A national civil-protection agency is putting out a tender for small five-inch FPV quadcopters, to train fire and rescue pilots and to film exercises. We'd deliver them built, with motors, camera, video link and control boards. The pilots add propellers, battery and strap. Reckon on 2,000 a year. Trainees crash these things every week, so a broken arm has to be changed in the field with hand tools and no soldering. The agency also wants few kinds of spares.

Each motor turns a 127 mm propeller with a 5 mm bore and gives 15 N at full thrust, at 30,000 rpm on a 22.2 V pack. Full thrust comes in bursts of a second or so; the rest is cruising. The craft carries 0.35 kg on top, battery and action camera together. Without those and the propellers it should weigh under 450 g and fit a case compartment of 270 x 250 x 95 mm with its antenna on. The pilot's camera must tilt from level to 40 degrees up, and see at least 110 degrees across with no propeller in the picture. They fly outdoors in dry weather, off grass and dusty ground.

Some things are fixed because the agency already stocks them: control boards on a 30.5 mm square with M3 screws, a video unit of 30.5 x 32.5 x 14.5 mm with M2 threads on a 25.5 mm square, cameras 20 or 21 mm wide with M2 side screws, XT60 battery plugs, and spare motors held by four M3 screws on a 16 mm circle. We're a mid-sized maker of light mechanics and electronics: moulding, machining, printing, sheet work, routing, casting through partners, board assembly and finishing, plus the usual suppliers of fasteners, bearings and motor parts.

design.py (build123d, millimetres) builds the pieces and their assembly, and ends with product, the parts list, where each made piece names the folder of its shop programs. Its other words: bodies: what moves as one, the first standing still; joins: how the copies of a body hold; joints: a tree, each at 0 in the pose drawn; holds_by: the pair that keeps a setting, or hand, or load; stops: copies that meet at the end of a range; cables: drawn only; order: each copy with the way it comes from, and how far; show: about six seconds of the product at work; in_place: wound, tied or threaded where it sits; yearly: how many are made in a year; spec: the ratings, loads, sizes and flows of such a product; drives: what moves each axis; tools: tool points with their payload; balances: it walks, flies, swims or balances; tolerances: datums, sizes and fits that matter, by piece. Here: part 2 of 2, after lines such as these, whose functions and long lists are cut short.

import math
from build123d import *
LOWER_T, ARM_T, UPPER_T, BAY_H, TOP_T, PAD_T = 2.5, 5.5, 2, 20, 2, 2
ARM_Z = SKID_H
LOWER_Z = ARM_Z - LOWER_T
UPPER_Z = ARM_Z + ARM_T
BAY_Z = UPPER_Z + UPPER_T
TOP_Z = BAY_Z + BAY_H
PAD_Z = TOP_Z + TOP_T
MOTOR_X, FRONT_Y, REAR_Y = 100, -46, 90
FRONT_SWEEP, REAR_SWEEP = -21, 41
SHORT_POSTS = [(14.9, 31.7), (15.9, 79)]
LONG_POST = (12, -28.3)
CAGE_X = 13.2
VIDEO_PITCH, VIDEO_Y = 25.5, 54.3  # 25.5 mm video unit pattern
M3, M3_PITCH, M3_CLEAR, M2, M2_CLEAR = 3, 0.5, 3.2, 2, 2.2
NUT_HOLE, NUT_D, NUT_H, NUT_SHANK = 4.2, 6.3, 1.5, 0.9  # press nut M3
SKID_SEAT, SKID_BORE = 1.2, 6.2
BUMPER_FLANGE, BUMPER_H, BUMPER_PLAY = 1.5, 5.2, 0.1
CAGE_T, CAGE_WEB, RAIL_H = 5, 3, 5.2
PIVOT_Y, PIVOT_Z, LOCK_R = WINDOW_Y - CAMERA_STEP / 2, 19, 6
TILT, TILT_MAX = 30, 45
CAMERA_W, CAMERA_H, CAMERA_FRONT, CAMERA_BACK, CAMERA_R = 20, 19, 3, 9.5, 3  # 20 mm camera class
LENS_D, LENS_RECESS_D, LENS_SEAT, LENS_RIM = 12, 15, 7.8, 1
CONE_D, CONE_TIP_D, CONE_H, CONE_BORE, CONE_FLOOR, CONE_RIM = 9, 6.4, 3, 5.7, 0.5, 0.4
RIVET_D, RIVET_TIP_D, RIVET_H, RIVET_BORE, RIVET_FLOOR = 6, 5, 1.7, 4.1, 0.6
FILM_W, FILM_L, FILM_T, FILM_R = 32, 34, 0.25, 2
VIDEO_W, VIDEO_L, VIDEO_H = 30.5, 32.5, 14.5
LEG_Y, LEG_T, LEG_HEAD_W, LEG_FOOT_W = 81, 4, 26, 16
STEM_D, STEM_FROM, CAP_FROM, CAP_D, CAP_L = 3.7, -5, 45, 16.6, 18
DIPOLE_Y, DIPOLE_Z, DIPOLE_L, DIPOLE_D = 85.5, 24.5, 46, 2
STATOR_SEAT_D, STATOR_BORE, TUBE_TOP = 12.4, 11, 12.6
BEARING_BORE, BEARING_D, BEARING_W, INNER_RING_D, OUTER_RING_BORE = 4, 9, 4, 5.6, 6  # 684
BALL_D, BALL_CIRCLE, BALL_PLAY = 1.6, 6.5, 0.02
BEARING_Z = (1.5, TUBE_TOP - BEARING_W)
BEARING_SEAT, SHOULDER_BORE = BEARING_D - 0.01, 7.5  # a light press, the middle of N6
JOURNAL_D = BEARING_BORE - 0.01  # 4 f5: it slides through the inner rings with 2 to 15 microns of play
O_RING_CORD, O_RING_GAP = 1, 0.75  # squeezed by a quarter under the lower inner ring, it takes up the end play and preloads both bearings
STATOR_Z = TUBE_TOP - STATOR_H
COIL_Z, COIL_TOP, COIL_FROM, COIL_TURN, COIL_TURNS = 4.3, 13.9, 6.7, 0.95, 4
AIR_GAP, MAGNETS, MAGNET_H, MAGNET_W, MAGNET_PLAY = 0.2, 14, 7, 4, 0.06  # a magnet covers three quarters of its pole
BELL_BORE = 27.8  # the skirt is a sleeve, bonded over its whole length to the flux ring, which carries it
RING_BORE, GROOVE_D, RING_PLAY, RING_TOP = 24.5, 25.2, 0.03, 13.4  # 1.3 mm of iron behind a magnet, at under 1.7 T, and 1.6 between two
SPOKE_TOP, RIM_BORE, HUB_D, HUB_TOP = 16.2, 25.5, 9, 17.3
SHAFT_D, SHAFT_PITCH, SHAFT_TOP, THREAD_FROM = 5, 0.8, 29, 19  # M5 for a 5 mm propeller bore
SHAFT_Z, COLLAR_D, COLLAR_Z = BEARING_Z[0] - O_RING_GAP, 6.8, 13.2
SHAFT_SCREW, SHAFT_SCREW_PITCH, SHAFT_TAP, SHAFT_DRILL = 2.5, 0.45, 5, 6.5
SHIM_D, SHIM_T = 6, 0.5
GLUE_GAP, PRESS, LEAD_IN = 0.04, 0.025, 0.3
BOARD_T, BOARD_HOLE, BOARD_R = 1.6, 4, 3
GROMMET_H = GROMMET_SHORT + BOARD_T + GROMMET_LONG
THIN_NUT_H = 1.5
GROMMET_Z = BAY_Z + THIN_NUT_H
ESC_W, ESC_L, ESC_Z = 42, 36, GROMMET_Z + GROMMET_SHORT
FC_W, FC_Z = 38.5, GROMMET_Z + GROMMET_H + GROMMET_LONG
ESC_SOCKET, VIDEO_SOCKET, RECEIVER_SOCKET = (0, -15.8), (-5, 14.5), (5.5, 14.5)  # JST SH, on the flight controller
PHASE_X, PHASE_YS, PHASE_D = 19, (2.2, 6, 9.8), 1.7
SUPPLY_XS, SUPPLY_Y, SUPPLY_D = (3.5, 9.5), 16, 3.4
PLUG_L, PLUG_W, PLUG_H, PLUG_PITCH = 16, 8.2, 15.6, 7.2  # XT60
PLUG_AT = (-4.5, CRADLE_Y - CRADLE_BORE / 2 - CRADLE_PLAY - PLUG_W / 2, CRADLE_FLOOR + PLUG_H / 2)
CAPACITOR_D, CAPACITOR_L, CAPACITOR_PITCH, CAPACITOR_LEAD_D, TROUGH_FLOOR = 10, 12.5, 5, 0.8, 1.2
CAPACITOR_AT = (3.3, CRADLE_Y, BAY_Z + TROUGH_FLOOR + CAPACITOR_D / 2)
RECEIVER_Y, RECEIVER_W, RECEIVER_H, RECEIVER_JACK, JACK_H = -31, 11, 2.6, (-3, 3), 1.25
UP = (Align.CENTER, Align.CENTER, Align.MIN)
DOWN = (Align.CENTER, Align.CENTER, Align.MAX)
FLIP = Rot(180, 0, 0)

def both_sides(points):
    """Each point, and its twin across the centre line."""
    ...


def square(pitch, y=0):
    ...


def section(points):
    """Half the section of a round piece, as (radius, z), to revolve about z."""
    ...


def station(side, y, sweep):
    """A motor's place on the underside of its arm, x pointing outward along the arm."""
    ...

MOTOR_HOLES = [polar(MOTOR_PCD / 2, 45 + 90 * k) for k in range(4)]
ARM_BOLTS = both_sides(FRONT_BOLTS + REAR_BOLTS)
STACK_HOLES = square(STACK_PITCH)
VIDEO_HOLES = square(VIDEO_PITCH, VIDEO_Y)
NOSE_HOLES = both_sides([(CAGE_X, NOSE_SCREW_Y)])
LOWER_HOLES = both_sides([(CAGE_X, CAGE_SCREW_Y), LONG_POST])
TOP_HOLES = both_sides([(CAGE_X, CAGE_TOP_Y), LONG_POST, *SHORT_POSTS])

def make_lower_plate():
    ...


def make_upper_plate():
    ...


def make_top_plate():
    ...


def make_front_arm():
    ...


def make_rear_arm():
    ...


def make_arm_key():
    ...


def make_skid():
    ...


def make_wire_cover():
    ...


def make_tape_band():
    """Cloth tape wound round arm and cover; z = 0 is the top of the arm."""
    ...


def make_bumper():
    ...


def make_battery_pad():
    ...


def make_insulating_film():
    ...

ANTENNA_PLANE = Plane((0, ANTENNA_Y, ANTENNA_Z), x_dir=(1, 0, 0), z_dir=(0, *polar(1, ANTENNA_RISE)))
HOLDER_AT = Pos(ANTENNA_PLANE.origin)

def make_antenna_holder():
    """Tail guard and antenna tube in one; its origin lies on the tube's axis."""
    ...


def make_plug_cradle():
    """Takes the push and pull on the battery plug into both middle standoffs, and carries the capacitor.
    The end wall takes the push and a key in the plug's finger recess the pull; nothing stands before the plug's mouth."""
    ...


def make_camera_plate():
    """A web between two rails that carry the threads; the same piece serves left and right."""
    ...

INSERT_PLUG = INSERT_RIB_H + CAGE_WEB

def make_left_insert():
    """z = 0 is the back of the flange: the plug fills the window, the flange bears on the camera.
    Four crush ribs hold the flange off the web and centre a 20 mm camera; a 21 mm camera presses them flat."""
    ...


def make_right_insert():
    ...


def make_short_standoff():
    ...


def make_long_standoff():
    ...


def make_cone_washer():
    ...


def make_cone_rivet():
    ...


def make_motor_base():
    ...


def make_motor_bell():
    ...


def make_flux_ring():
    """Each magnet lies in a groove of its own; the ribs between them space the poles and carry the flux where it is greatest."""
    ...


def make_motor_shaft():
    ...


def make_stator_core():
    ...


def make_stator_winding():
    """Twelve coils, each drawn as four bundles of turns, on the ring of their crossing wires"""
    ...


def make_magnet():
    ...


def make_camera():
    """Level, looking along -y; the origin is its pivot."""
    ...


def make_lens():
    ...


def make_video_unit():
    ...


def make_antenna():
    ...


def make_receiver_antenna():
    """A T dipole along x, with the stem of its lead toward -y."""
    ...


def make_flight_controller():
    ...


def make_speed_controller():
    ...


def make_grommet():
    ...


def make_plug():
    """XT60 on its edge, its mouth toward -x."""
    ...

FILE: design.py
def supply_lead(pad_x, cup_z, *over):
    """A fine-stranded 14 AWG silicone lead from its pad on the speed controller to its cup on the plug."""
    z = ESC_Z + BOARD_T + SUPPLY_D / 2
    plug_x, plug_y, _ = PLUG_AT
    with BuildPart() as lead:
        with BuildLine() as way:
            tinned = Line((pad_x, SUPPLY_Y - 2, z), (pad_x, SUPPLY_Y + 1.5, z))
            Spline(tinned @ 1, *over, (plug_x + 1, plug_y, cup_z), tangents=((0, 1, 0), (-1, 0, 0)), tangent_scalars=(1.15, 1.15))
            Line((plug_x + 1, plug_y, cup_z), (plug_x, plug_y, cup_z))
        with BuildSketch(Plane(way.line @ 0, z_dir=way.line % 0)):
            Circle(SUPPLY_D / 2)
        sweep()
    return lead.part


def make_capacitor():
    """Drawn where it lies, its leads bent to the undersides of the speed controller's battery pads."""
    x, y, z = CAPACITOR_AT
    end, pad_z = x + CAPACITOR_L / 2, ESC_Z - CAPACITOR_LEAD_D / 2
    with BuildPart() as can:
        with Locations(CAPACITOR_AT):
            Cylinder(CAPACITOR_D / 2, CAPACITOR_L, rotation=(0, 90, 0))
        fillet(can.edges().filter_by(GeomType.CIRCLE), 0.6)
        for pad_x, lead_z, over in zip(SUPPLY_XS, (z - CAPACITOR_PITCH / 2, z + CAPACITOR_PITCH / 2), ((8, 23.5, 18.6), (10.5, 23.5, 20))):
            with BuildLine() as way:
                root = Line((end - 1, y, lead_z), (end + 0.1, y, lead_z))
                bend = TangentArc(root @ 1, (end + 1.2, y - 1.1, lead_z), tangent=(1, 0, 0))
                run = Spline(bend @ 1, over, (pad_x, ESC_L / 2 + 0.5, pad_z), tangents=((0, -1, 0), (0, -1, 0)))
                Line(run @ 1, (pad_x, SUPPLY_Y - 1, pad_z))
            with BuildSketch(Plane(way.line @ 0, z_dir=way.line % 0)):
                Circle(CAPACITOR_LEAD_D / 2)
            sweep()
    return can.part


def make_receiver():
    with BuildPart() as receiver:
        Box(RECEIVER_W, RECEIVER_W, RECEIVER_H, align=UP)
        with Locations((*RECEIVER_JACK, RECEIVER_H)):
            Cylinder(1, JACK_H, align=UP)  # U.FL antenna socket
    return receiver.part


# ================================================================ standard parts
def ring(bore, outside, high):
    with BuildPart() as part:
        Cylinder(outside / 2, high, align=UP)
        Hole(bore / 2)
    return part.part


def make_outer_ring():
    """With its shields and its row of balls, which is drawn as one ring"""
    with BuildPart() as part:
        add(ring(OUTER_RING_BORE, BEARING_D, BEARING_W))
        with Locations((0, 0, BEARING_W / 2)):
            Torus(BALL_CIRCLE / 2, BALL_D / 2)
    return part.part


def make_inner_ring():
    with BuildPart() as part:
        add(ring(BEARING_BORE, INNER_RING_D, BEARING_W))
        with Locations((0, 0, BEARING_W / 2)):
            Torus(BALL_CIRCLE / 2, BALL_D / 2 + BALL_PLAY, mode=Mode.SUBTRACT)
    return part.part


def screw(d, length, head, socket, socket_depth):
    """head: its half section as (radius, z), from the shank round to the axis."""
    with BuildPart() as part:
        revolve(section([(0, -length), (d / 2 - 0.3, -length), (d / 2, 0.3 - length), *head]), Axis.Z)
        with BuildSketch(Plane.XY.offset(head[-1][1])):
            RegularPolygon(socket / 2, 6, major_radius=False)
        extrude(amount=-socket_depth, mode=Mode.SUBTRACT)
    return part.part


def button_screw(d, length):  # ISO 7380
    r, high = 0.95 * d, 0.55 * d
    return screw(d, length, [(d / 2, 0), (r, 0), (r, 0.15 * high), (0.9 * r, 0.42 * high), (0.7 * r, 0.76 * high), (0.44 * r, high), (0, high)], 0.64 * d, 0.35 * d)


def cap_screw(d, length, head_d, socket):  # ISO 4762
    return screw(d, length, [(d / 2, 0), (head_d / 2, 0), (head_d / 2, 0.9 * d), (head_d / 2 - 0.1 * d, d), (0, d)], socket, 0.5 * d)


def pan_screw(length):  # ISO 7045 M2; the cross recess is drawn as a socket
    return screw(M2, length, [(M2 / 2, 0), (2, 0), (2, 0.7), (1.2, 1.6), (0, 1.6)], 1.3, 0.9)


def nut(high, collar=0):  # M3
    with BuildPart() as part:
        with BuildSketch():
            RegularPolygon(5.5 / 2, 6, major_radius=False)
        extrude(amount=high)
        if collar:
            with Locations((0, 0, high)):
                Cone(2.6, 2.2, collar, align=UP)
        Hole(M3 / 2)
    return part.part


def make_o_ring():
    with BuildPart() as part:
        Torus((BEARING_BORE + O_RING_CORD) / 2, O_RING_CORD / 2)
    return part.part


def make_press_nut():
    with BuildPart() as part:
        Cylinder(NUT_D / 2, NUT_H, align=UP)
        Cylinder(NUT_HOLE / 2, NUT_SHANK, align=DOWN)
        Hole(M3 / 2)
    return part.part


# ================================================================ places
CORNERS = ["front left", "front right", "rear right", "rear left"]
STATIONS = [station(1, FRONT_Y, FRONT_SWEEP), station(-1, FRONT_Y, FRONT_SWEEP), station(-1, REAR_Y, REAR_SWEEP), station(1, REAR_Y, REAR_SWEEP)]
MOTORS = [place * Pos(0, 0, ARM_T) for place in STATIONS]
CAGE_SIDES = {side: Plane((side * CAGE_X, 0, 0), x_dir=(0, 1, 0), z_dir=(1, 0, 0)).location for side in (1, -1)}
CAMERA = Pos(0, PIVOT_Y, PIVOT_Z) * Rot(-TILT, 0, 0)


def below(holes, z):
    """Places for screws and cones that go in from underneath."""
    return [Pos(x, y, z) * FLIP for x, y in holes]


def above(holes, z):
    return [Pos(x, y, z) for x, y in holes]


if __name__ == "__main__":
    front_arm, rear_arm, skid, cover, tape = make_front_arm(), make_rear_arm(), make_skid(), make_wire_cover(), make_tape_band()
    camera_plate, short_post, long_post, cone, rivet = make_camera_plate(), make_short_standoff(), make_long_standoff(), make_cone_washer(), make_cone_rivet()
    base, bell, flux_ring, shaft = make_motor_base(), make_motor_bell(), make_flux_ring(), make_motor_shaft()
    core, winding, magnet, grommet, press_nut = make_stator_core(), make_stator_winding(), make_magnet(), make_grommet(), make_press_nut()
    inner_ring, outer_ring = make_inner_ring(), make_outer_ring()
    o_ring, shim, thin_nut, lock_nut = make_o_ring(), ring(SHAFT_SCREW + 0.1, SHIM_D, SHIM_T), nut(THIN_NUT_H), nut(2.4, 1.6)
    body_screw, nose_screw, motor_screw, shaft_screw = button_screw(M3, 6), button_screw(M3, 8), button_screw(M3, 10), button_screw(SHAFT_SCREW, 4)
    arm_bolt, camera_screw, video_screw = cap_screw(M3, 12, 5.5, 2.5), pan_screw(8), pan_screw(6)
    stack_screw, top_screw = [screw(M3, length, [(M3 / 2, -1.86), (3.36, 0), (0, 0)], 2, 1.1) for length in (20, 6)]  # ISO 10642
    assembly = Compound(children=[
        Pos(0, 0, UPPER_Z) * make_upper_plate(),  # Upper plate-1
        Pos(0, 0, LOWER_Z) * make_lower_plate(),  # Lower plate-1
        Pos(0, 0, TOP_Z) * make_top_plate(),  # Top plate-1
        STATIONS[0] * front_arm,  # Front arm-1
        MOTORS[1] * FLIP * front_arm,  # Front arm-2
        MOTORS[2] * FLIP * rear_arm,  # Rear arm-1
        STATIONS[3] * rear_arm,  # Rear arm-2
        Pos(0, 0, ARM_Z) * make_arm_key(),  # Arm key-1
        *[place * press_nut for place in above(ARM_BOLTS, BAY_Z)],  # Press nut
        *[place * cone for place in below(ARM_BOLTS, LOWER_Z)],  # Cone washer
        *[place * arm_bolt for place in below(ARM_BOLTS, LOWER_Z - CONE_FLOOR)],  # Arm bolt, thread lock
        *[place * short_post for place in above(both_sides(SHORT_POSTS), BAY_Z)],  # Short standoff
        *[place * long_post for place in above(both_sides([LONG_POST]), ARM_Z)],  # Long standoff
        *[place * body_screw for place in below(both_sides(SHORT_POSTS), UPPER_Z) + below(LOWER_HOLES, LOWER_Z)],  # Body screw, thread lock
        *[place * top_screw for place in above(TOP_HOLES, PAD_Z)],  # Top screw, thread lock
        *[place * nose_screw for place in below(NOSE_HOLES, LOWER_Z - BUMPER_FLANGE)],  # Nose screw, thread lock
        Pos(0, 0, LOWER_Z) * make_bumper(),  # Bumper-1
        Pos(0, 0, PAD_Z) * make_battery_pad(),  # Battery pad-1
        *[place * camera_plate for place in CAGE_SIDES.values()],  # Camera plate
        CAGE_SIDES[1] * Pos(0, 0, CAGE_WEB / 2 - INSERT_PLUG) * make_left_insert(),  # Left camera insert-1
        CAGE_SIDES[-1] * Pos(0, 0, INSERT_PLUG - CAGE_WEB / 2) * make_right_insert(),  # Right camera insert-1
        CAMERA * make_camera(),  # Camera-1
        CAMERA * Pos(0, -LENS_SEAT, LOCK_R / 2) * Rot(90, 0, 0) * make_lens(),  # Camera lens-1
        *[CAMERA * Pos(side * (CAGE_X + CAGE_WEB / 2), 0, z) * Rot(0, side * 90, 0) * camera_screw for side in (1, -1) for z in (0, LOCK_R)],  # Camera screw
        *[place * skid for place in STATIONS],  # Skid
        *[place * cover for place in MOTORS],  # Wire cover
        *[place * tape for place in MOTORS],  # Tape band
        *[place * hole * motor_screw for place in STATIONS for hole in below(MOTOR_HOLES, -SKID_SEAT)],  # Motor screw, thread lock
        *[place * base for place in MOTORS],  # Motor base
        *[place * core for place in MOTORS],  # Stator core
        *[place * winding for place in MOTORS],  # Stator winding
        *[place * Pos(0, 0, z) * outer_ring for place in MOTORS for z in BEARING_Z],  # Bearing outer ring
        *[place * Pos(0, 0, z) * inner_ring for place in MOTORS for z in BEARING_Z],  # Bearing inner ring
        *[place * bell for place in MOTORS],  # Motor bell
        *[place * flux_ring for place in MOTORS],  # Rotor flux ring
        *[place * Rot(0, 0, 360 * k / MAGNETS) * magnet for place in MOTORS for k in range(MAGNETS)],  # Rotor magnet
        *[place * shaft for place in MOTORS],  # Motor shaft
        *[place * Pos(0, 0, SHAFT_Z + O_RING_GAP / 2) * o_ring for place in MOTORS],  # Shaft O-ring
        *[place * Pos(0, 0, SHAFT_Z - SHIM_T) * shim for place in MOTORS],  # Shaft washer
        *[place * Pos(0, 0, SHAFT_Z - SHIM_T) * FLIP * shaft_screw for place in MOTORS],  # Shaft screw, thread lock
        Pos(0, VIDEO_Y, BAY_Z) * make_insulating_film(),  # Insulating film-1
        Pos(0, VIDEO_Y, BAY_Z + FILM_T) * make_video_unit(),  # Video unit-1
        *[place * rivet for place in below(VIDEO_HOLES, UPPER_Z)],  # Cone rivet
        *[place * video_screw for place in below(VIDEO_HOLES, UPPER_Z - RIVET_FLOOR)],  # Video screw
        HOLDER_AT * make_antenna_holder(),  # Antenna holder-1
        ANTENNA_PLANE.location * make_antenna(),  # Antenna-1
        *[place * stack_screw for place in below(STACK_HOLES, UPPER_Z)],  # Stack screw, thread lock
        *[place * thin_nut for place in above(STACK_HOLES, BAY_Z)],  # Stack nut
        *[place * grommet for place in above(STACK_HOLES, GROMMET_Z) + below(STACK_HOLES, GROMMET_Z + 2 * GROMMET_H)],  # Grommet
        *[place * lock_nut for place in above(STACK_HOLES, GROMMET_Z + 2 * GROMMET_H)],  # Stack lock nut
        Pos(0, 0, ESC_Z) * make_speed_controller(),  # Speed controller-1
        Pos(0, 0, FC_Z) * make_flight_controller(),  # Flight controller-1
        Location() * make_plug_cradle(),  # Plug cradle-1
        Pos(*PLUG_AT) * make_plug(),  # Battery plug-1
        Location() * supply_lead(SUPPLY_XS[0], PLUG_AT[2] - PLUG_PITCH / 2),  # Plus lead-1
        Location() * supply_lead(SUPPLY_XS[1], PLUG_AT[2] + PLUG_PITCH / 2, (7, 24, 26.5)),  # Minus lead-1
        Location() * make_capacitor(),  # Capacitor-1
        Pos(0, RECEIVER_Y, ARM_Z) * make_receiver(),  # Receiver-1
        Pos(0, DIPOLE_Y, DIPOLE_Z) * make_receiver_antenna(),  # Receiver antenna-1
    ])


# ================================================================ product
def copies(name, first, last=None):
    return [f"{name}-{k}" for k in range(first, (last or first) + 1)]


def of_motor(name, k, each=1):
    """The copies of a piece that belong to motor k (0 to 3)."""
    return copies(name, k * each + 1, (k + 1) * each)


def at(place, *point):
    return [round(v, 2) for v in (place * Pos(*point)).position]


def rotor(k):
    return [copy for name, each in (("Motor shaft", 1), ("Motor bell", 1), ("Rotor flux ring", 1), ("Rotor magnet", MAGNETS), ("Bearing inner ring", 2),
                                    ("Shaft O-ring", 1), ("Shaft washer", 1), ("Shaft screw, thread lock", 1))
            for copy in of_motor(name, k, each)]


def tapped(d, pitch, start, end):
    return {"male": False, "d": d, "pitch": pitch, "from": list(start), "to": list(end)}


def made(folder, material, finish):
    return {"folder": folder, "material": material, "finish": finish}


def motor_steps(k):
    """Motor k, built on the bench: stator side, rotor side, and the two together.
    Once its glue has cured, the rotor is balanced on its journal to G6.3 (0.03 g mm) with putty in the recess above the magnets.
    The bearings are pressed in by their outer rings; the rotor then slides in by hand, and lifts off again when its screw is out."""
    one = lambda name: of_motor(name, k)
    lower, upper = zip(of_motor("Bearing outer ring", k, 2), of_motor("Bearing inner ring", k, 2))
    return [{"group": f"rotor {k + 1}", "steps": [{"put": one("Motor bell")}, put(one("Motor shaft"), DOWNWARD), put(one("Rotor flux ring"), DOWNWARD), put(of_motor("Rotor magnet", k, MAGNETS), DOWNWARD)]},
            {"group": f"motor {k + 1}", "steps": [{"put": one("Motor base")}, put(list(lower), DOWNWARD), put(list(upper), UPWARD), put(one("Stator core") + one("Stator winding"), UPWARD),
                                                  put([f"@rotor {k + 1}"], UPWARD), put(one("Shaft O-ring"), DOWNWARD), put(one("Shaft washer"), DOWNWARD), put(one("Shaft screw, thread lock"), DOWNWARD)]}]


def put(names, side, travel=35):
    return {"put": names, "from": list(side), "travel": travel}


def phase_leads(k):
    """Three leads from motor k, under its cover and over the plate's edge, to its pads on the speed controller."""
    side, rear = (1, -1, -1, 1)[k], k > 1
    pad_z, lie = ESC_TOP + PHASE_D / 2, PHASE_D / 2 + 0.05
    leads = []
    for n, pad_y in enumerate(PHASE_YS if rear else [-y for y in reversed(PHASE_YS)]):
        v = side * (n - 1) * (PHASE_D + 0.05)
        lying = [(u, v, lie) for u in range(-18, -93 if rear else -67, -6)]
        rising = [(-95, v - side * 0.8, 1.9), (-99, v - side * 2, 3.5)] if rear else [(-70, v + side * 0.2, 1.7), (-74.5, v + side * 1.5, 3.8)]
        to_pad = [[side * (PHASE_X + 3.5 + n * (-0.5 if rear else 0.5)), pad_y + (3.5 if rear else -3.2), pad_z], [side * PHASE_X, pad_y, pad_z]]
        points = [at(MOTORS[k], *p) for p in [(-9, v, COIL_Z), (-10.5, v, 3.1), (-13.5, v, 1.6), *lying, *rising]] + to_pad
        leads.append({"d": PHASE_D, "finish": "black rubber", "through": [["frame", p] for p in points]})
    return leads


def cable(d, *points, finish="black rubber"):
    return {"d": d, "finish": finish, "through": [["frame", list(p)] if len(p) == 3 else list(p) for p in points]}


def side_by_side(count, *points):
    """Single 30 AWG wires at the 1 mm pitch of their JST SH plug."""
    return [cable(0.8, *[(round(x + n - (count - 1) / 2, 2), y, z) for x, y, z in points]) for n in range(count)]


UPWARD, DOWNWARD, LEFT, RIGHT = (0, 0, 1), (0, 0, -1), (1, 0, 0), (-1, 0, 0)
CARBON = "phenolic laminate"
CARBON_LOOK, BLACK_PLASTIC, RED = "#38393b plastic", "#303032 plastic", "#d8323c anodised"
STATOR = "wound 2306 stator, 12 slots, 1750 rpm/V, 22.2 V 40 A, sensorless brushless motor"
FPV_CAMERA = "digital FPV camera, 20 mm, with metal thread inserts"
PIGTAIL = "XT60 battery plug with 14 AWG leads, 60 A"
ARMS = ["Front arm-1", "Front arm-2", "Rear arm-1", "Rear arm-2"]
ESC_TOP, FC_TOP = ESC_Z + BOARD_T, FC_Z + BOARD_T
SOCKET_TOP = FC_TOP + 2.9
VIDEO_FRONT = VIDEO_Y - VIDEO_L / 2

product = {
    "name": "5-inch dead-cat FPV quadcopter frame with motors and camera",
    "yearly": 2000,
    "pieces": {
        "Upper plate": made("upper_plate", CARBON, CARBON_LOOK),
        "Lower plate": made("lower_plate", CARBON, CARBON_LOOK),
        "Top plate": made("top_plate", CARBON, CARBON_LOOK),
        "Front arm": made("front_arm", CARBON, CARBON_LOOK),
        "Rear arm": made("rear_arm", CARBON, CARBON_LOOK),
        "Arm key": made("arm_key", CARBON, CARBON_LOOK),
        "Cone washer": made("cone_washer", "aluminium 6061-T6", "#85868a anodised"),
        "Short standoff": made("short_standoff", "aluminium 6061-T6", "#444548 anodised"),
        "Long standoff": made("long_standoff", "aluminium 6061-T6", "#444548 anodised"),
        "Camera plate": made("camera_plate", "aluminium 7075-T6", "#66676a anodised"),
        "Left camera insert": made("left_insert", "TPU", "#e5282d plastic"),
        "Right camera insert": made("right_insert", "TPU", "#e5282d plastic"),
        "Bumper": made("bumper", "PA6", BLACK_PLASTIC),
        "Skid": made("skid", "PA6", BLACK_PLASTIC),
        "Wire cover": made("wire_cover", "PA6", BLACK_PLASTIC),
        "Antenna holder": made("antenna_holder", "TPU", BLACK_PLASTIC),
        "Plug cradle": made("plug_cradle", "PA6", BLACK_PLASTIC),
        "Battery pad": made("battery_pad", "rubber EPDM", "#555658 rubber"),
        "Insulating film": made("insulating_film", "PET", "black plastic"),
        "Cone rivet": made("cone_rivet", "acetal (POM)", "black plastic"),
        "Motor base": made("motor_base", "aluminium 7075-T6", RED),
        "Motor bell": made("motor_bell", "aluminium 7075-T6", RED),
        "Rotor flux ring": made("flux_ring", "mild steel S235", "#2e2e30 zinc steel"),
        "Motor shaft": made("motor_shaft", "titanium grade 2", "stainless steel"),
        "Flight controller": made("flight_controller", "FR4", "black plastic"),
        "Stator core": {"bought": STATOR, "material": "electrical steel M270-35A", "finish": "#3d4a3a paint", "grams": 8},
        "Stator winding": {"bought": STATOR, "material": "copper", "finish": "copper", "grams": 6},
        "Rotor magnet": {"bought": "neodymium arc magnet N52SH, 4 x 7 x 0.9", "material": "steel", "finish": "nickel", "grams": 0.19},  # sintered NdFeB, poles alternating
        "Bearing outer ring": {"bought": "BEARING 684"},  # shielded, C3 clearance
        "Bearing inner ring": {"bought": "BEARING 684"},
        "Shaft O-ring": {"bought": "ORING 4x1"},  # NBR 70: about 20 N of preload, more than the propeller's thrust
        "Shaft washer": {"bought": "brass shim washer 2.6 x 6 x 0.5", "material": "brass C260", "finish": "brass", "grams": 0.1},
        "Shaft screw, thread lock": {"bought": "ISO7380 M2.5x4", "finish": "blackened steel"},
        "Motor screw, thread lock": {"bought": "ISO7380 M3x10", "finish": "blackened steel"},
        "Body screw, thread lock": {"bought": "ISO7380 M3x6", "finish": "blackened steel"},
        "Top screw, thread lock": {"bought": "ISO10642 M3x6", "finish": "blackened steel"},  # flush, so that no steel stands up under the battery
        "Nose screw, thread lock": {"bought": "ISO7380 M3x8", "finish": "blackened steel"},
        "Arm bolt, thread lock": {"bought": "ISO4762 M3x12", "finish": "blackened steel"},
        "Press nut": {"bought": "CLINCH M3"},  # a broaching nut of these sizes, whose knurled shank bites into the laminate
        "Camera screw": {"bought": "ISO7045 M2x8", "finish": "stainless steel"},  # slackened to set the tilt; the squeezed insert is its spring washer

        "Video screw": {"bought": "ISO7045 M2x6", "finish": "stainless steel"},
        "Stack screw, thread lock": {"bought": "ISO10642 M3x20", "finish": "blackened steel"},
        "Stack nut": {"bought": "ISO4035 M3", "finish": "blackened steel"},
        "Stack lock nut": {"bought": "ISO10511 M3", "finish": "blackened steel"},
        "Grommet": {"bought": "silicone stack grommet M3 for a 4 mm hole", "material": "silicone", "finish": "black rubber", "grams": 0.1},
        "Tape band": {"bought": "cloth harness tape, 19 mm", "material": "fabric", "finish": "#3c3c3c fabric", "grams": 0.2},
        "Camera": {"bought": FPV_CAMERA, "material": "PC", "finish": "#2a2a2c plastic", "grams": 7.8,
                   "threads": [tapped(M2, 0.4, (side * CAMERA_W / 2, 0, z), (side * (CAMERA_W / 2 - 4.5), 0, z)) for side in (1, -1) for z in (0, LOCK_R)]},
        "Camera lens": {"bought": FPV_CAMERA, "material": "glass", "finish": "#8a8b7e plastic", "grams": 0.5},
        "Video unit": {"bought": "digital video transmitter unit 5.8 GHz, 7.4 to 26.4 V, 9 W", "material": "aluminium 6061-T6", "finish": "#202022 paint", "grams": 28,
                       "threads": [tapped(M2, 0.4, (x, y, 0), (x, y, 4.5)) for x, y in square(VIDEO_PITCH)]},
        "Antenna": {"bought": "5.8 GHz video antenna with coaxial lead", "material": "ABS", "finish": "#4a4a4c plastic", "grams": 3},
        "Speed controller": {"bought": "four-channel sensorless brushless speed controller board, 22.2 V, 4 x 45 A", "material": "FR4", "finish": "black plastic", "grams": 13},
        "Receiver": {"bought": "2.4 GHz radio receiver with U.FL antenna socket, 5 V 0.1 A", "material": "FR4", "finish": "black plastic", "grams": 0.6},
        "Receiver antenna": {"bought": "2.4 GHz mini T dipole antenna, 46 mm, with 150 mm U.FL coaxial lead", "material": "PVC", "finish": BLACK_PLASTIC, "grams": 1},
        "Battery plug": {"bought": PIGTAIL, "material": "PA6", "finish": "black plastic", "grams": 3.5},
        "Plus lead": {"bought": PIGTAIL, "material": "copper", "finish": "#a01818 rubber", "grams": 0.6},
        "Minus lead": {"bought": PIGTAIL, "material": "copper", "finish": "black rubber", "grams": 0.9},
        "Capacitor": {"bought": "low-ESR polymer capacitor 470 uF 35 V, 10 x 12.5, with sleeved leads", "material": "aluminium 1050-H14", "finish": "black plastic", "grams": 2},
    },
    "bodies": {"frame": ["Upper plate-1"],
               **{f"{corner} rotor": rotor(k) for k, corner in enumerate(CORNERS)},
               "camera": ["Camera-1", "Camera lens-1", *copies("Camera screw", 1, 4)]},
    "joins": [*[[nut_copy, "Upper plate-1", "press"] for nut_copy in copies("Press nut", 1, 8)],
              ["Left camera insert-1", "Camera plate-1", "press"], ["Right camera insert-1", "Camera plate-2", "press"],
              ["Battery pad-1", "Top plate-1", "glue"],  # self-adhesive
              ["Antenna-1", "Antenna holder-1", "press"], ["Receiver antenna-1", "Antenna holder-1", "press"],
              *[["Antenna holder-1", post, "press"] for post in copies("Short standoff", 3, 4)],
              ["Receiver-1", "Lower plate-1", "glue"], ["Capacitor-1", "Plug cradle-1", "glue"],  # insulating foam tape and a bead of silicone, neither drawn
              ["Battery plug-1", "Plug cradle-1", "glue"], ["Capacitor-1", "Speed controller-1", "solder"],
              *[[lead, end, "solder"] for lead in ("Plus lead-1", "Minus lead-1") for end in ("Speed controller-1", "Battery plug-1")],
              *[join for k in range(4) for join in (
                  [f"Tape band-{k + 1}", ARMS[k], "glue"], [f"Tape band-{k + 1}", f"Wire cover-{k + 1}", "glue"],
                  [f"Stator core-{k + 1}", f"Motor base-{k + 1}", "glue"], [f"Motor shaft-{k + 1}", f"Motor bell-{k + 1}", "press"], [f"Rotor flux ring-{k + 1}", f"Motor bell-{k + 1}", "glue"],
                  *[[ring_copy, f"Motor base-{k + 1}", "press"] for ring_copy in of_motor("Bearing outer ring", k, 2)],
                  *[[magnet_copy, f"Rotor flux ring-{k + 1}", "glue"] for magnet_copy in of_motor("Rotor magnet", k, MAGNETS)])]],
    "tolerances": {"Motor shaft": {"datums": [[INNER_RING_D / 2 - 0.3, 0, TUBE_TOP], [JOURNAL_D / 2, 0, STATOR_Z]],
                                   "features": [{"at": [JOURNAL_D / 2, 0, TUBE_TOP - 1], "size": "h5", "ra": 0.4}, {"at": [(SHAFT_D + PRESS) / 2, 0, HUB_TOP - 1], "size": "js5", "ra": 0.4},
                                                {"at": [SHAFT_SCREW / 2 + 0.2, 0, SHAFT_Z], "place": 0.03}]},
                   "Motor bell": {"features": [{"at": [SHAFT_D / 2, 0, HUB_TOP - 1], "size": "H6"}, {"at": [BELL_BORE / 2, 0, RING_TOP - 1], "size": "H7"}]},
                   "Rotor flux ring": {"features": [{"at": [(BELL_BORE - RING_PLAY) / 2, 0, RING_TOP - 1], "size": "h7"}]},
                   "Motor base": {"datums": [[SHOULDER_BORE / 2 + 0.3, 0, BEARING_Z[1]], [BEARING_SEAT / 2, 0, TUBE_TOP - 1]],
                                  "features": [*[{"at": [BEARING_SEAT / 2, 0, z + BEARING_W / 2], "size": "JS6"} for z in BEARING_Z],
                                               {"at": [SHOULDER_BORE / 2 + 0.3, 0, BEARING_Z[0] + BEARING_W], "place": 0.03}]}},
    "joints": [*[{"name": corner, "type": "hinge", "on": "frame", "moves": f"{corner} rotor", "at": at(place, 0, 0, STATOR_Z), "axis": [0, 0, 1]} for corner, place in zip(CORNERS, MOTORS)],
               {"name": "camera tilt", "type": "hinge", "on": "frame", "moves": "camera", "at": [0, PIVOT_Y, PIVOT_Z], "axis": [-1, 0, 0], "range": [-TILT, TILT_MAX - TILT],
                "holds_by": ["Left camera insert-1", "Camera-1"]}],
    # The camera's three other places are had by refitting its screws and inserts; they are no joint
    "stops": [{"joint": "camera tilt", "at": end, "between": ["Camera screw-2", "Left camera insert-1"]} for end in (-TILT, TILT_MAX - TILT)],
    # 30,000 rpm under load; at 5.5 mN m an ampere the rated torque takes 15 A and the peak 37 A
    "drives": [{"joint": corner, "by": [f"Stator core-{k + 1}", f"Rotor flux ring-{k + 1}"], "rated": 0.08, "peak": 0.2, "speed": 180000} for k, corner in enumerate(CORNERS)],
    "tools": [{"on": "Battery pad-1", "at": [0, 0, PAD_Z + PAD_T], "payload_kg": 0.35}],  # battery and action camera
    "balances": True,  # it flies once the pilot has fitted propellers, battery and strap, which are not drawn
    # Rails
    #   22.2 V (25.2 charged, 28 while braking), 60 A lasting and 150 A for a second: six-cell pack -> XT60 plug -> plus and minus leads -> speed controller, with 470 uF across its pads.
    #   22.2 V, 0.75 A: speed controller -> eight-way lead -> diode and suppressor on the flight controller -> its two step-down converters, which bear 60 V.
    #   12 V, 1 A: step-down converter under the flight controller -> six-way lead -> video unit (0.75 A) -> coaxial bundle -> camera.
    #   5 V, 0.5 A: step-down converter on the flight controller -> four wires -> receiver, whose coaxial lead runs aft to the dipole in the tail.
    #   3.3 V, 0.15 A: regulator on the flight controller -> processor, gyro and accelerometer.
    # Each motor hangs on its own 45 A bridge of the speed controller by three 20 AWG leads. The bridge also brakes it and reads its position from the back voltage.
    # Throttle signals and the current reading run in the eight-way lead. The radio's arming switch or its failsafe stops the motors; the plug is the hard disconnect.
    # As on all such craft there is no fuse, which would drop it from the sky: the speed controller limits current and heat, and the flight controller warns of a low pack and cuts the motors back to 30 A in all after a second or so at full thrust.
    "cables": [*[lead for k in range(4) for lead in phase_leads(k)],
               cable(0.8, (0, 0.4 - ESC_L / 2, ESC_TOP + 1.5), (0, -21.4, 22.6), (0, -22.4, 25), (0, -21.2, 27.4), (0, ESC_SOCKET[1] - 2.5, FC_TOP + 1.5)),
               cable(1, (*VIDEO_SOCKET, SOCKET_TOP), (-4.6, 15.9, 33), (-3, 19.5, 34.6), (-2, 26, 34.4), (-2, 33, 30), (-2, VIDEO_FRONT, 28)),
               *side_by_side(4, (*RECEIVER_SOCKET, SOCKET_TOP), (5.4, 13.2, 31.9), (5, 9.5, 33), (4.5, 0, 32.4), (4, -16, 32), (3.8, -23.5, 29.5), (3.5, -26.5, 22), (3.2, -27, ARM_Z + RECEIVER_H)),
               cable(1.1, (RECEIVER_JACK[0], RECEIVER_Y + RECEIVER_JACK[1], ARM_Z + RECEIVER_H + JACK_H), (-3.2, -27.6, 22), (-3.2, -24, 30.5), (-3, -15, 33), (-1.5, -5, 34.4), (2.5, 1, 34.6), (8, 10, 34.6),
                     (10.5, 22, 33.5), (10, 38, 32.5), (7, 55, 32), (3.5, 67, 31.6), (2.4, 72.3, 29.8), (0.8, 74.6, 25.8), (0, LEG_Y - LEG_T / 2 - 1, DIPOLE_Z)),
               cable(2.2, ("camera", at(CAMERA, 0, CAMERA_BACK, 6)), (0, -47, 19.5), (0, -37, 26), (0, -25, 31.8), (0.4, -12, 32.4), (1, 0, 32.4), (1.4, 11, 32.6), (2.2, 23, 34.1), (2.4, 32, 30.5),
                     (2.6, VIDEO_FRONT, 28)),
               cable(1.2, at(ANTENNA_PLANE.location, 0, 0, STEM_FROM), (0, 74, 28.6), (0, VIDEO_Y + VIDEO_L / 2, 27.5))],
    "order": [
        {"put": ["Upper plate-1"]},
        put(copies("Press nut", 1, 8), UPWARD), put(copies("Stack screw, thread lock", 1, 4), DOWNWARD), put(copies("Stack nut", 1, 4), UPWARD),
        put(copies("Short standoff", 1, 4), UPWARD), put(copies("Body screw, thread lock", 1, 4), DOWNWARD),
        put(["Arm key-1"], DOWNWARD), *[put([name], DOWNWARD) for name in ARMS], put(["Lower plate-1"], DOWNWARD),
        put(copies("Cone washer", 1, 8), DOWNWARD), put(copies("Arm bolt, thread lock", 1, 8), DOWNWARD),
        *[step for k in range(4) for step in (*motor_steps(k), put([f"@motor {k + 1}"], UPWARD))],
        put(copies("Skid", 1, 4), DOWNWARD), put(copies("Motor screw, thread lock", 1, 16), DOWNWARD),
        # All that is soldered to the battery pads is soldered on the bench, and lifts off with the board.
        {"group": "power board", "steps": [{"put": ["Speed controller-1"]}, put(copies("Grommet", 1, 4), DOWNWARD), put(["Battery plug-1", "Plus lead-1", "Minus lead-1"], UPWARD),
                                           put(["Capacitor-1"], DOWNWARD), put(["Plug cradle-1"], DOWNWARD)]},
        put(["@power board"], UPWARD),
        *[{"put": [f"Wire cover-{k + 1}"], "path": [[0, 0, 1], [round(-2.2 * v, 2) for v in place.x_axis.direction], [0, 0, 30]]} for k, place in enumerate(MOTORS)],
        {"put": copies("Tape band", 1, 4), "in_place": "wound"},
        {"group": "control board", "steps": [{"put": ["Flight controller-1"]}, put(copies("Grommet", 5, 8), UPWARD)]},
        put(["@control board"], UPWARD), put(copies("Stack lock nut", 1, 4), UPWARD),
        put(["Insulating film-1"], UPWARD), put(["Video unit-1"], UPWARD), put(copies("Cone rivet", 1, 4), DOWNWARD), put(copies("Video screw", 1, 4), DOWNWARD), put(["Receiver-1"], UPWARD),
        put(copies("Long standoff", 1, 2), UPWARD), put(copies("Body screw, thread lock", 7, 8), DOWNWARD),
        {"group": "cage", "steps": [{"put": ["Camera-1", "Camera lens-1"]}, put(["Left camera insert-1"], LEFT), put(["Right camera insert-1"], RIGHT),
                                    put(["Camera plate-1"], LEFT), put(["Camera plate-2"], RIGHT), put(copies("Camera screw", 1, 2), LEFT), put(copies("Camera screw", 3, 4), RIGHT)]},
        put(["@cage"], UPWARD), put(copies("Body screw, thread lock", 5, 6), DOWNWARD), put(["Bumper-1"], DOWNWARD), put(copies("Nose screw, thread lock", 1, 2), DOWNWARD),
        put(["Antenna holder-1"], UPWARD), put(["Antenna-1"], [round(v, 4) for v in ANTENNA_PLANE.z_dir], 45), put(["Receiver antenna-1"], (0, 1, 0)),
        put(["Top plate-1"], UPWARD, 50), put(copies("Top screw, thread lock", 1, 8), UPWARD), put(["Battery pad-1"], UPWARD, 50),
    ],
    "show": [{"move": {"camera tilt": -TILT}, "seconds": 0.8}, {"move": {"camera tilt": TILT_MAX - TILT}, "seconds": 1},
             {"move": {"camera tilt": 0, **{corner: 360 * (-1) ** k for k, corner in enumerate(CORNERS)}}, "seconds": 1.2},
             {"move": {corner: 2520 * (-1) ** k for k, corner in enumerate(CORNERS)}, "seconds": 3, "steady": True}],
    "spec": {"grams": 350,
             "volts": 22.2, "use": "outdoor", "rpm": 30000,
             "mates": [["Upper plate-1", "holes 30.5"], ["Motor shaft-1", "M5"]],
             "loads": [{"on": f"Motor shaft-{k + 1}", "newtons": 15, "way": [0, 0, 1]} for k in range(4)]},  # full thrust of a five-inch propeller
}
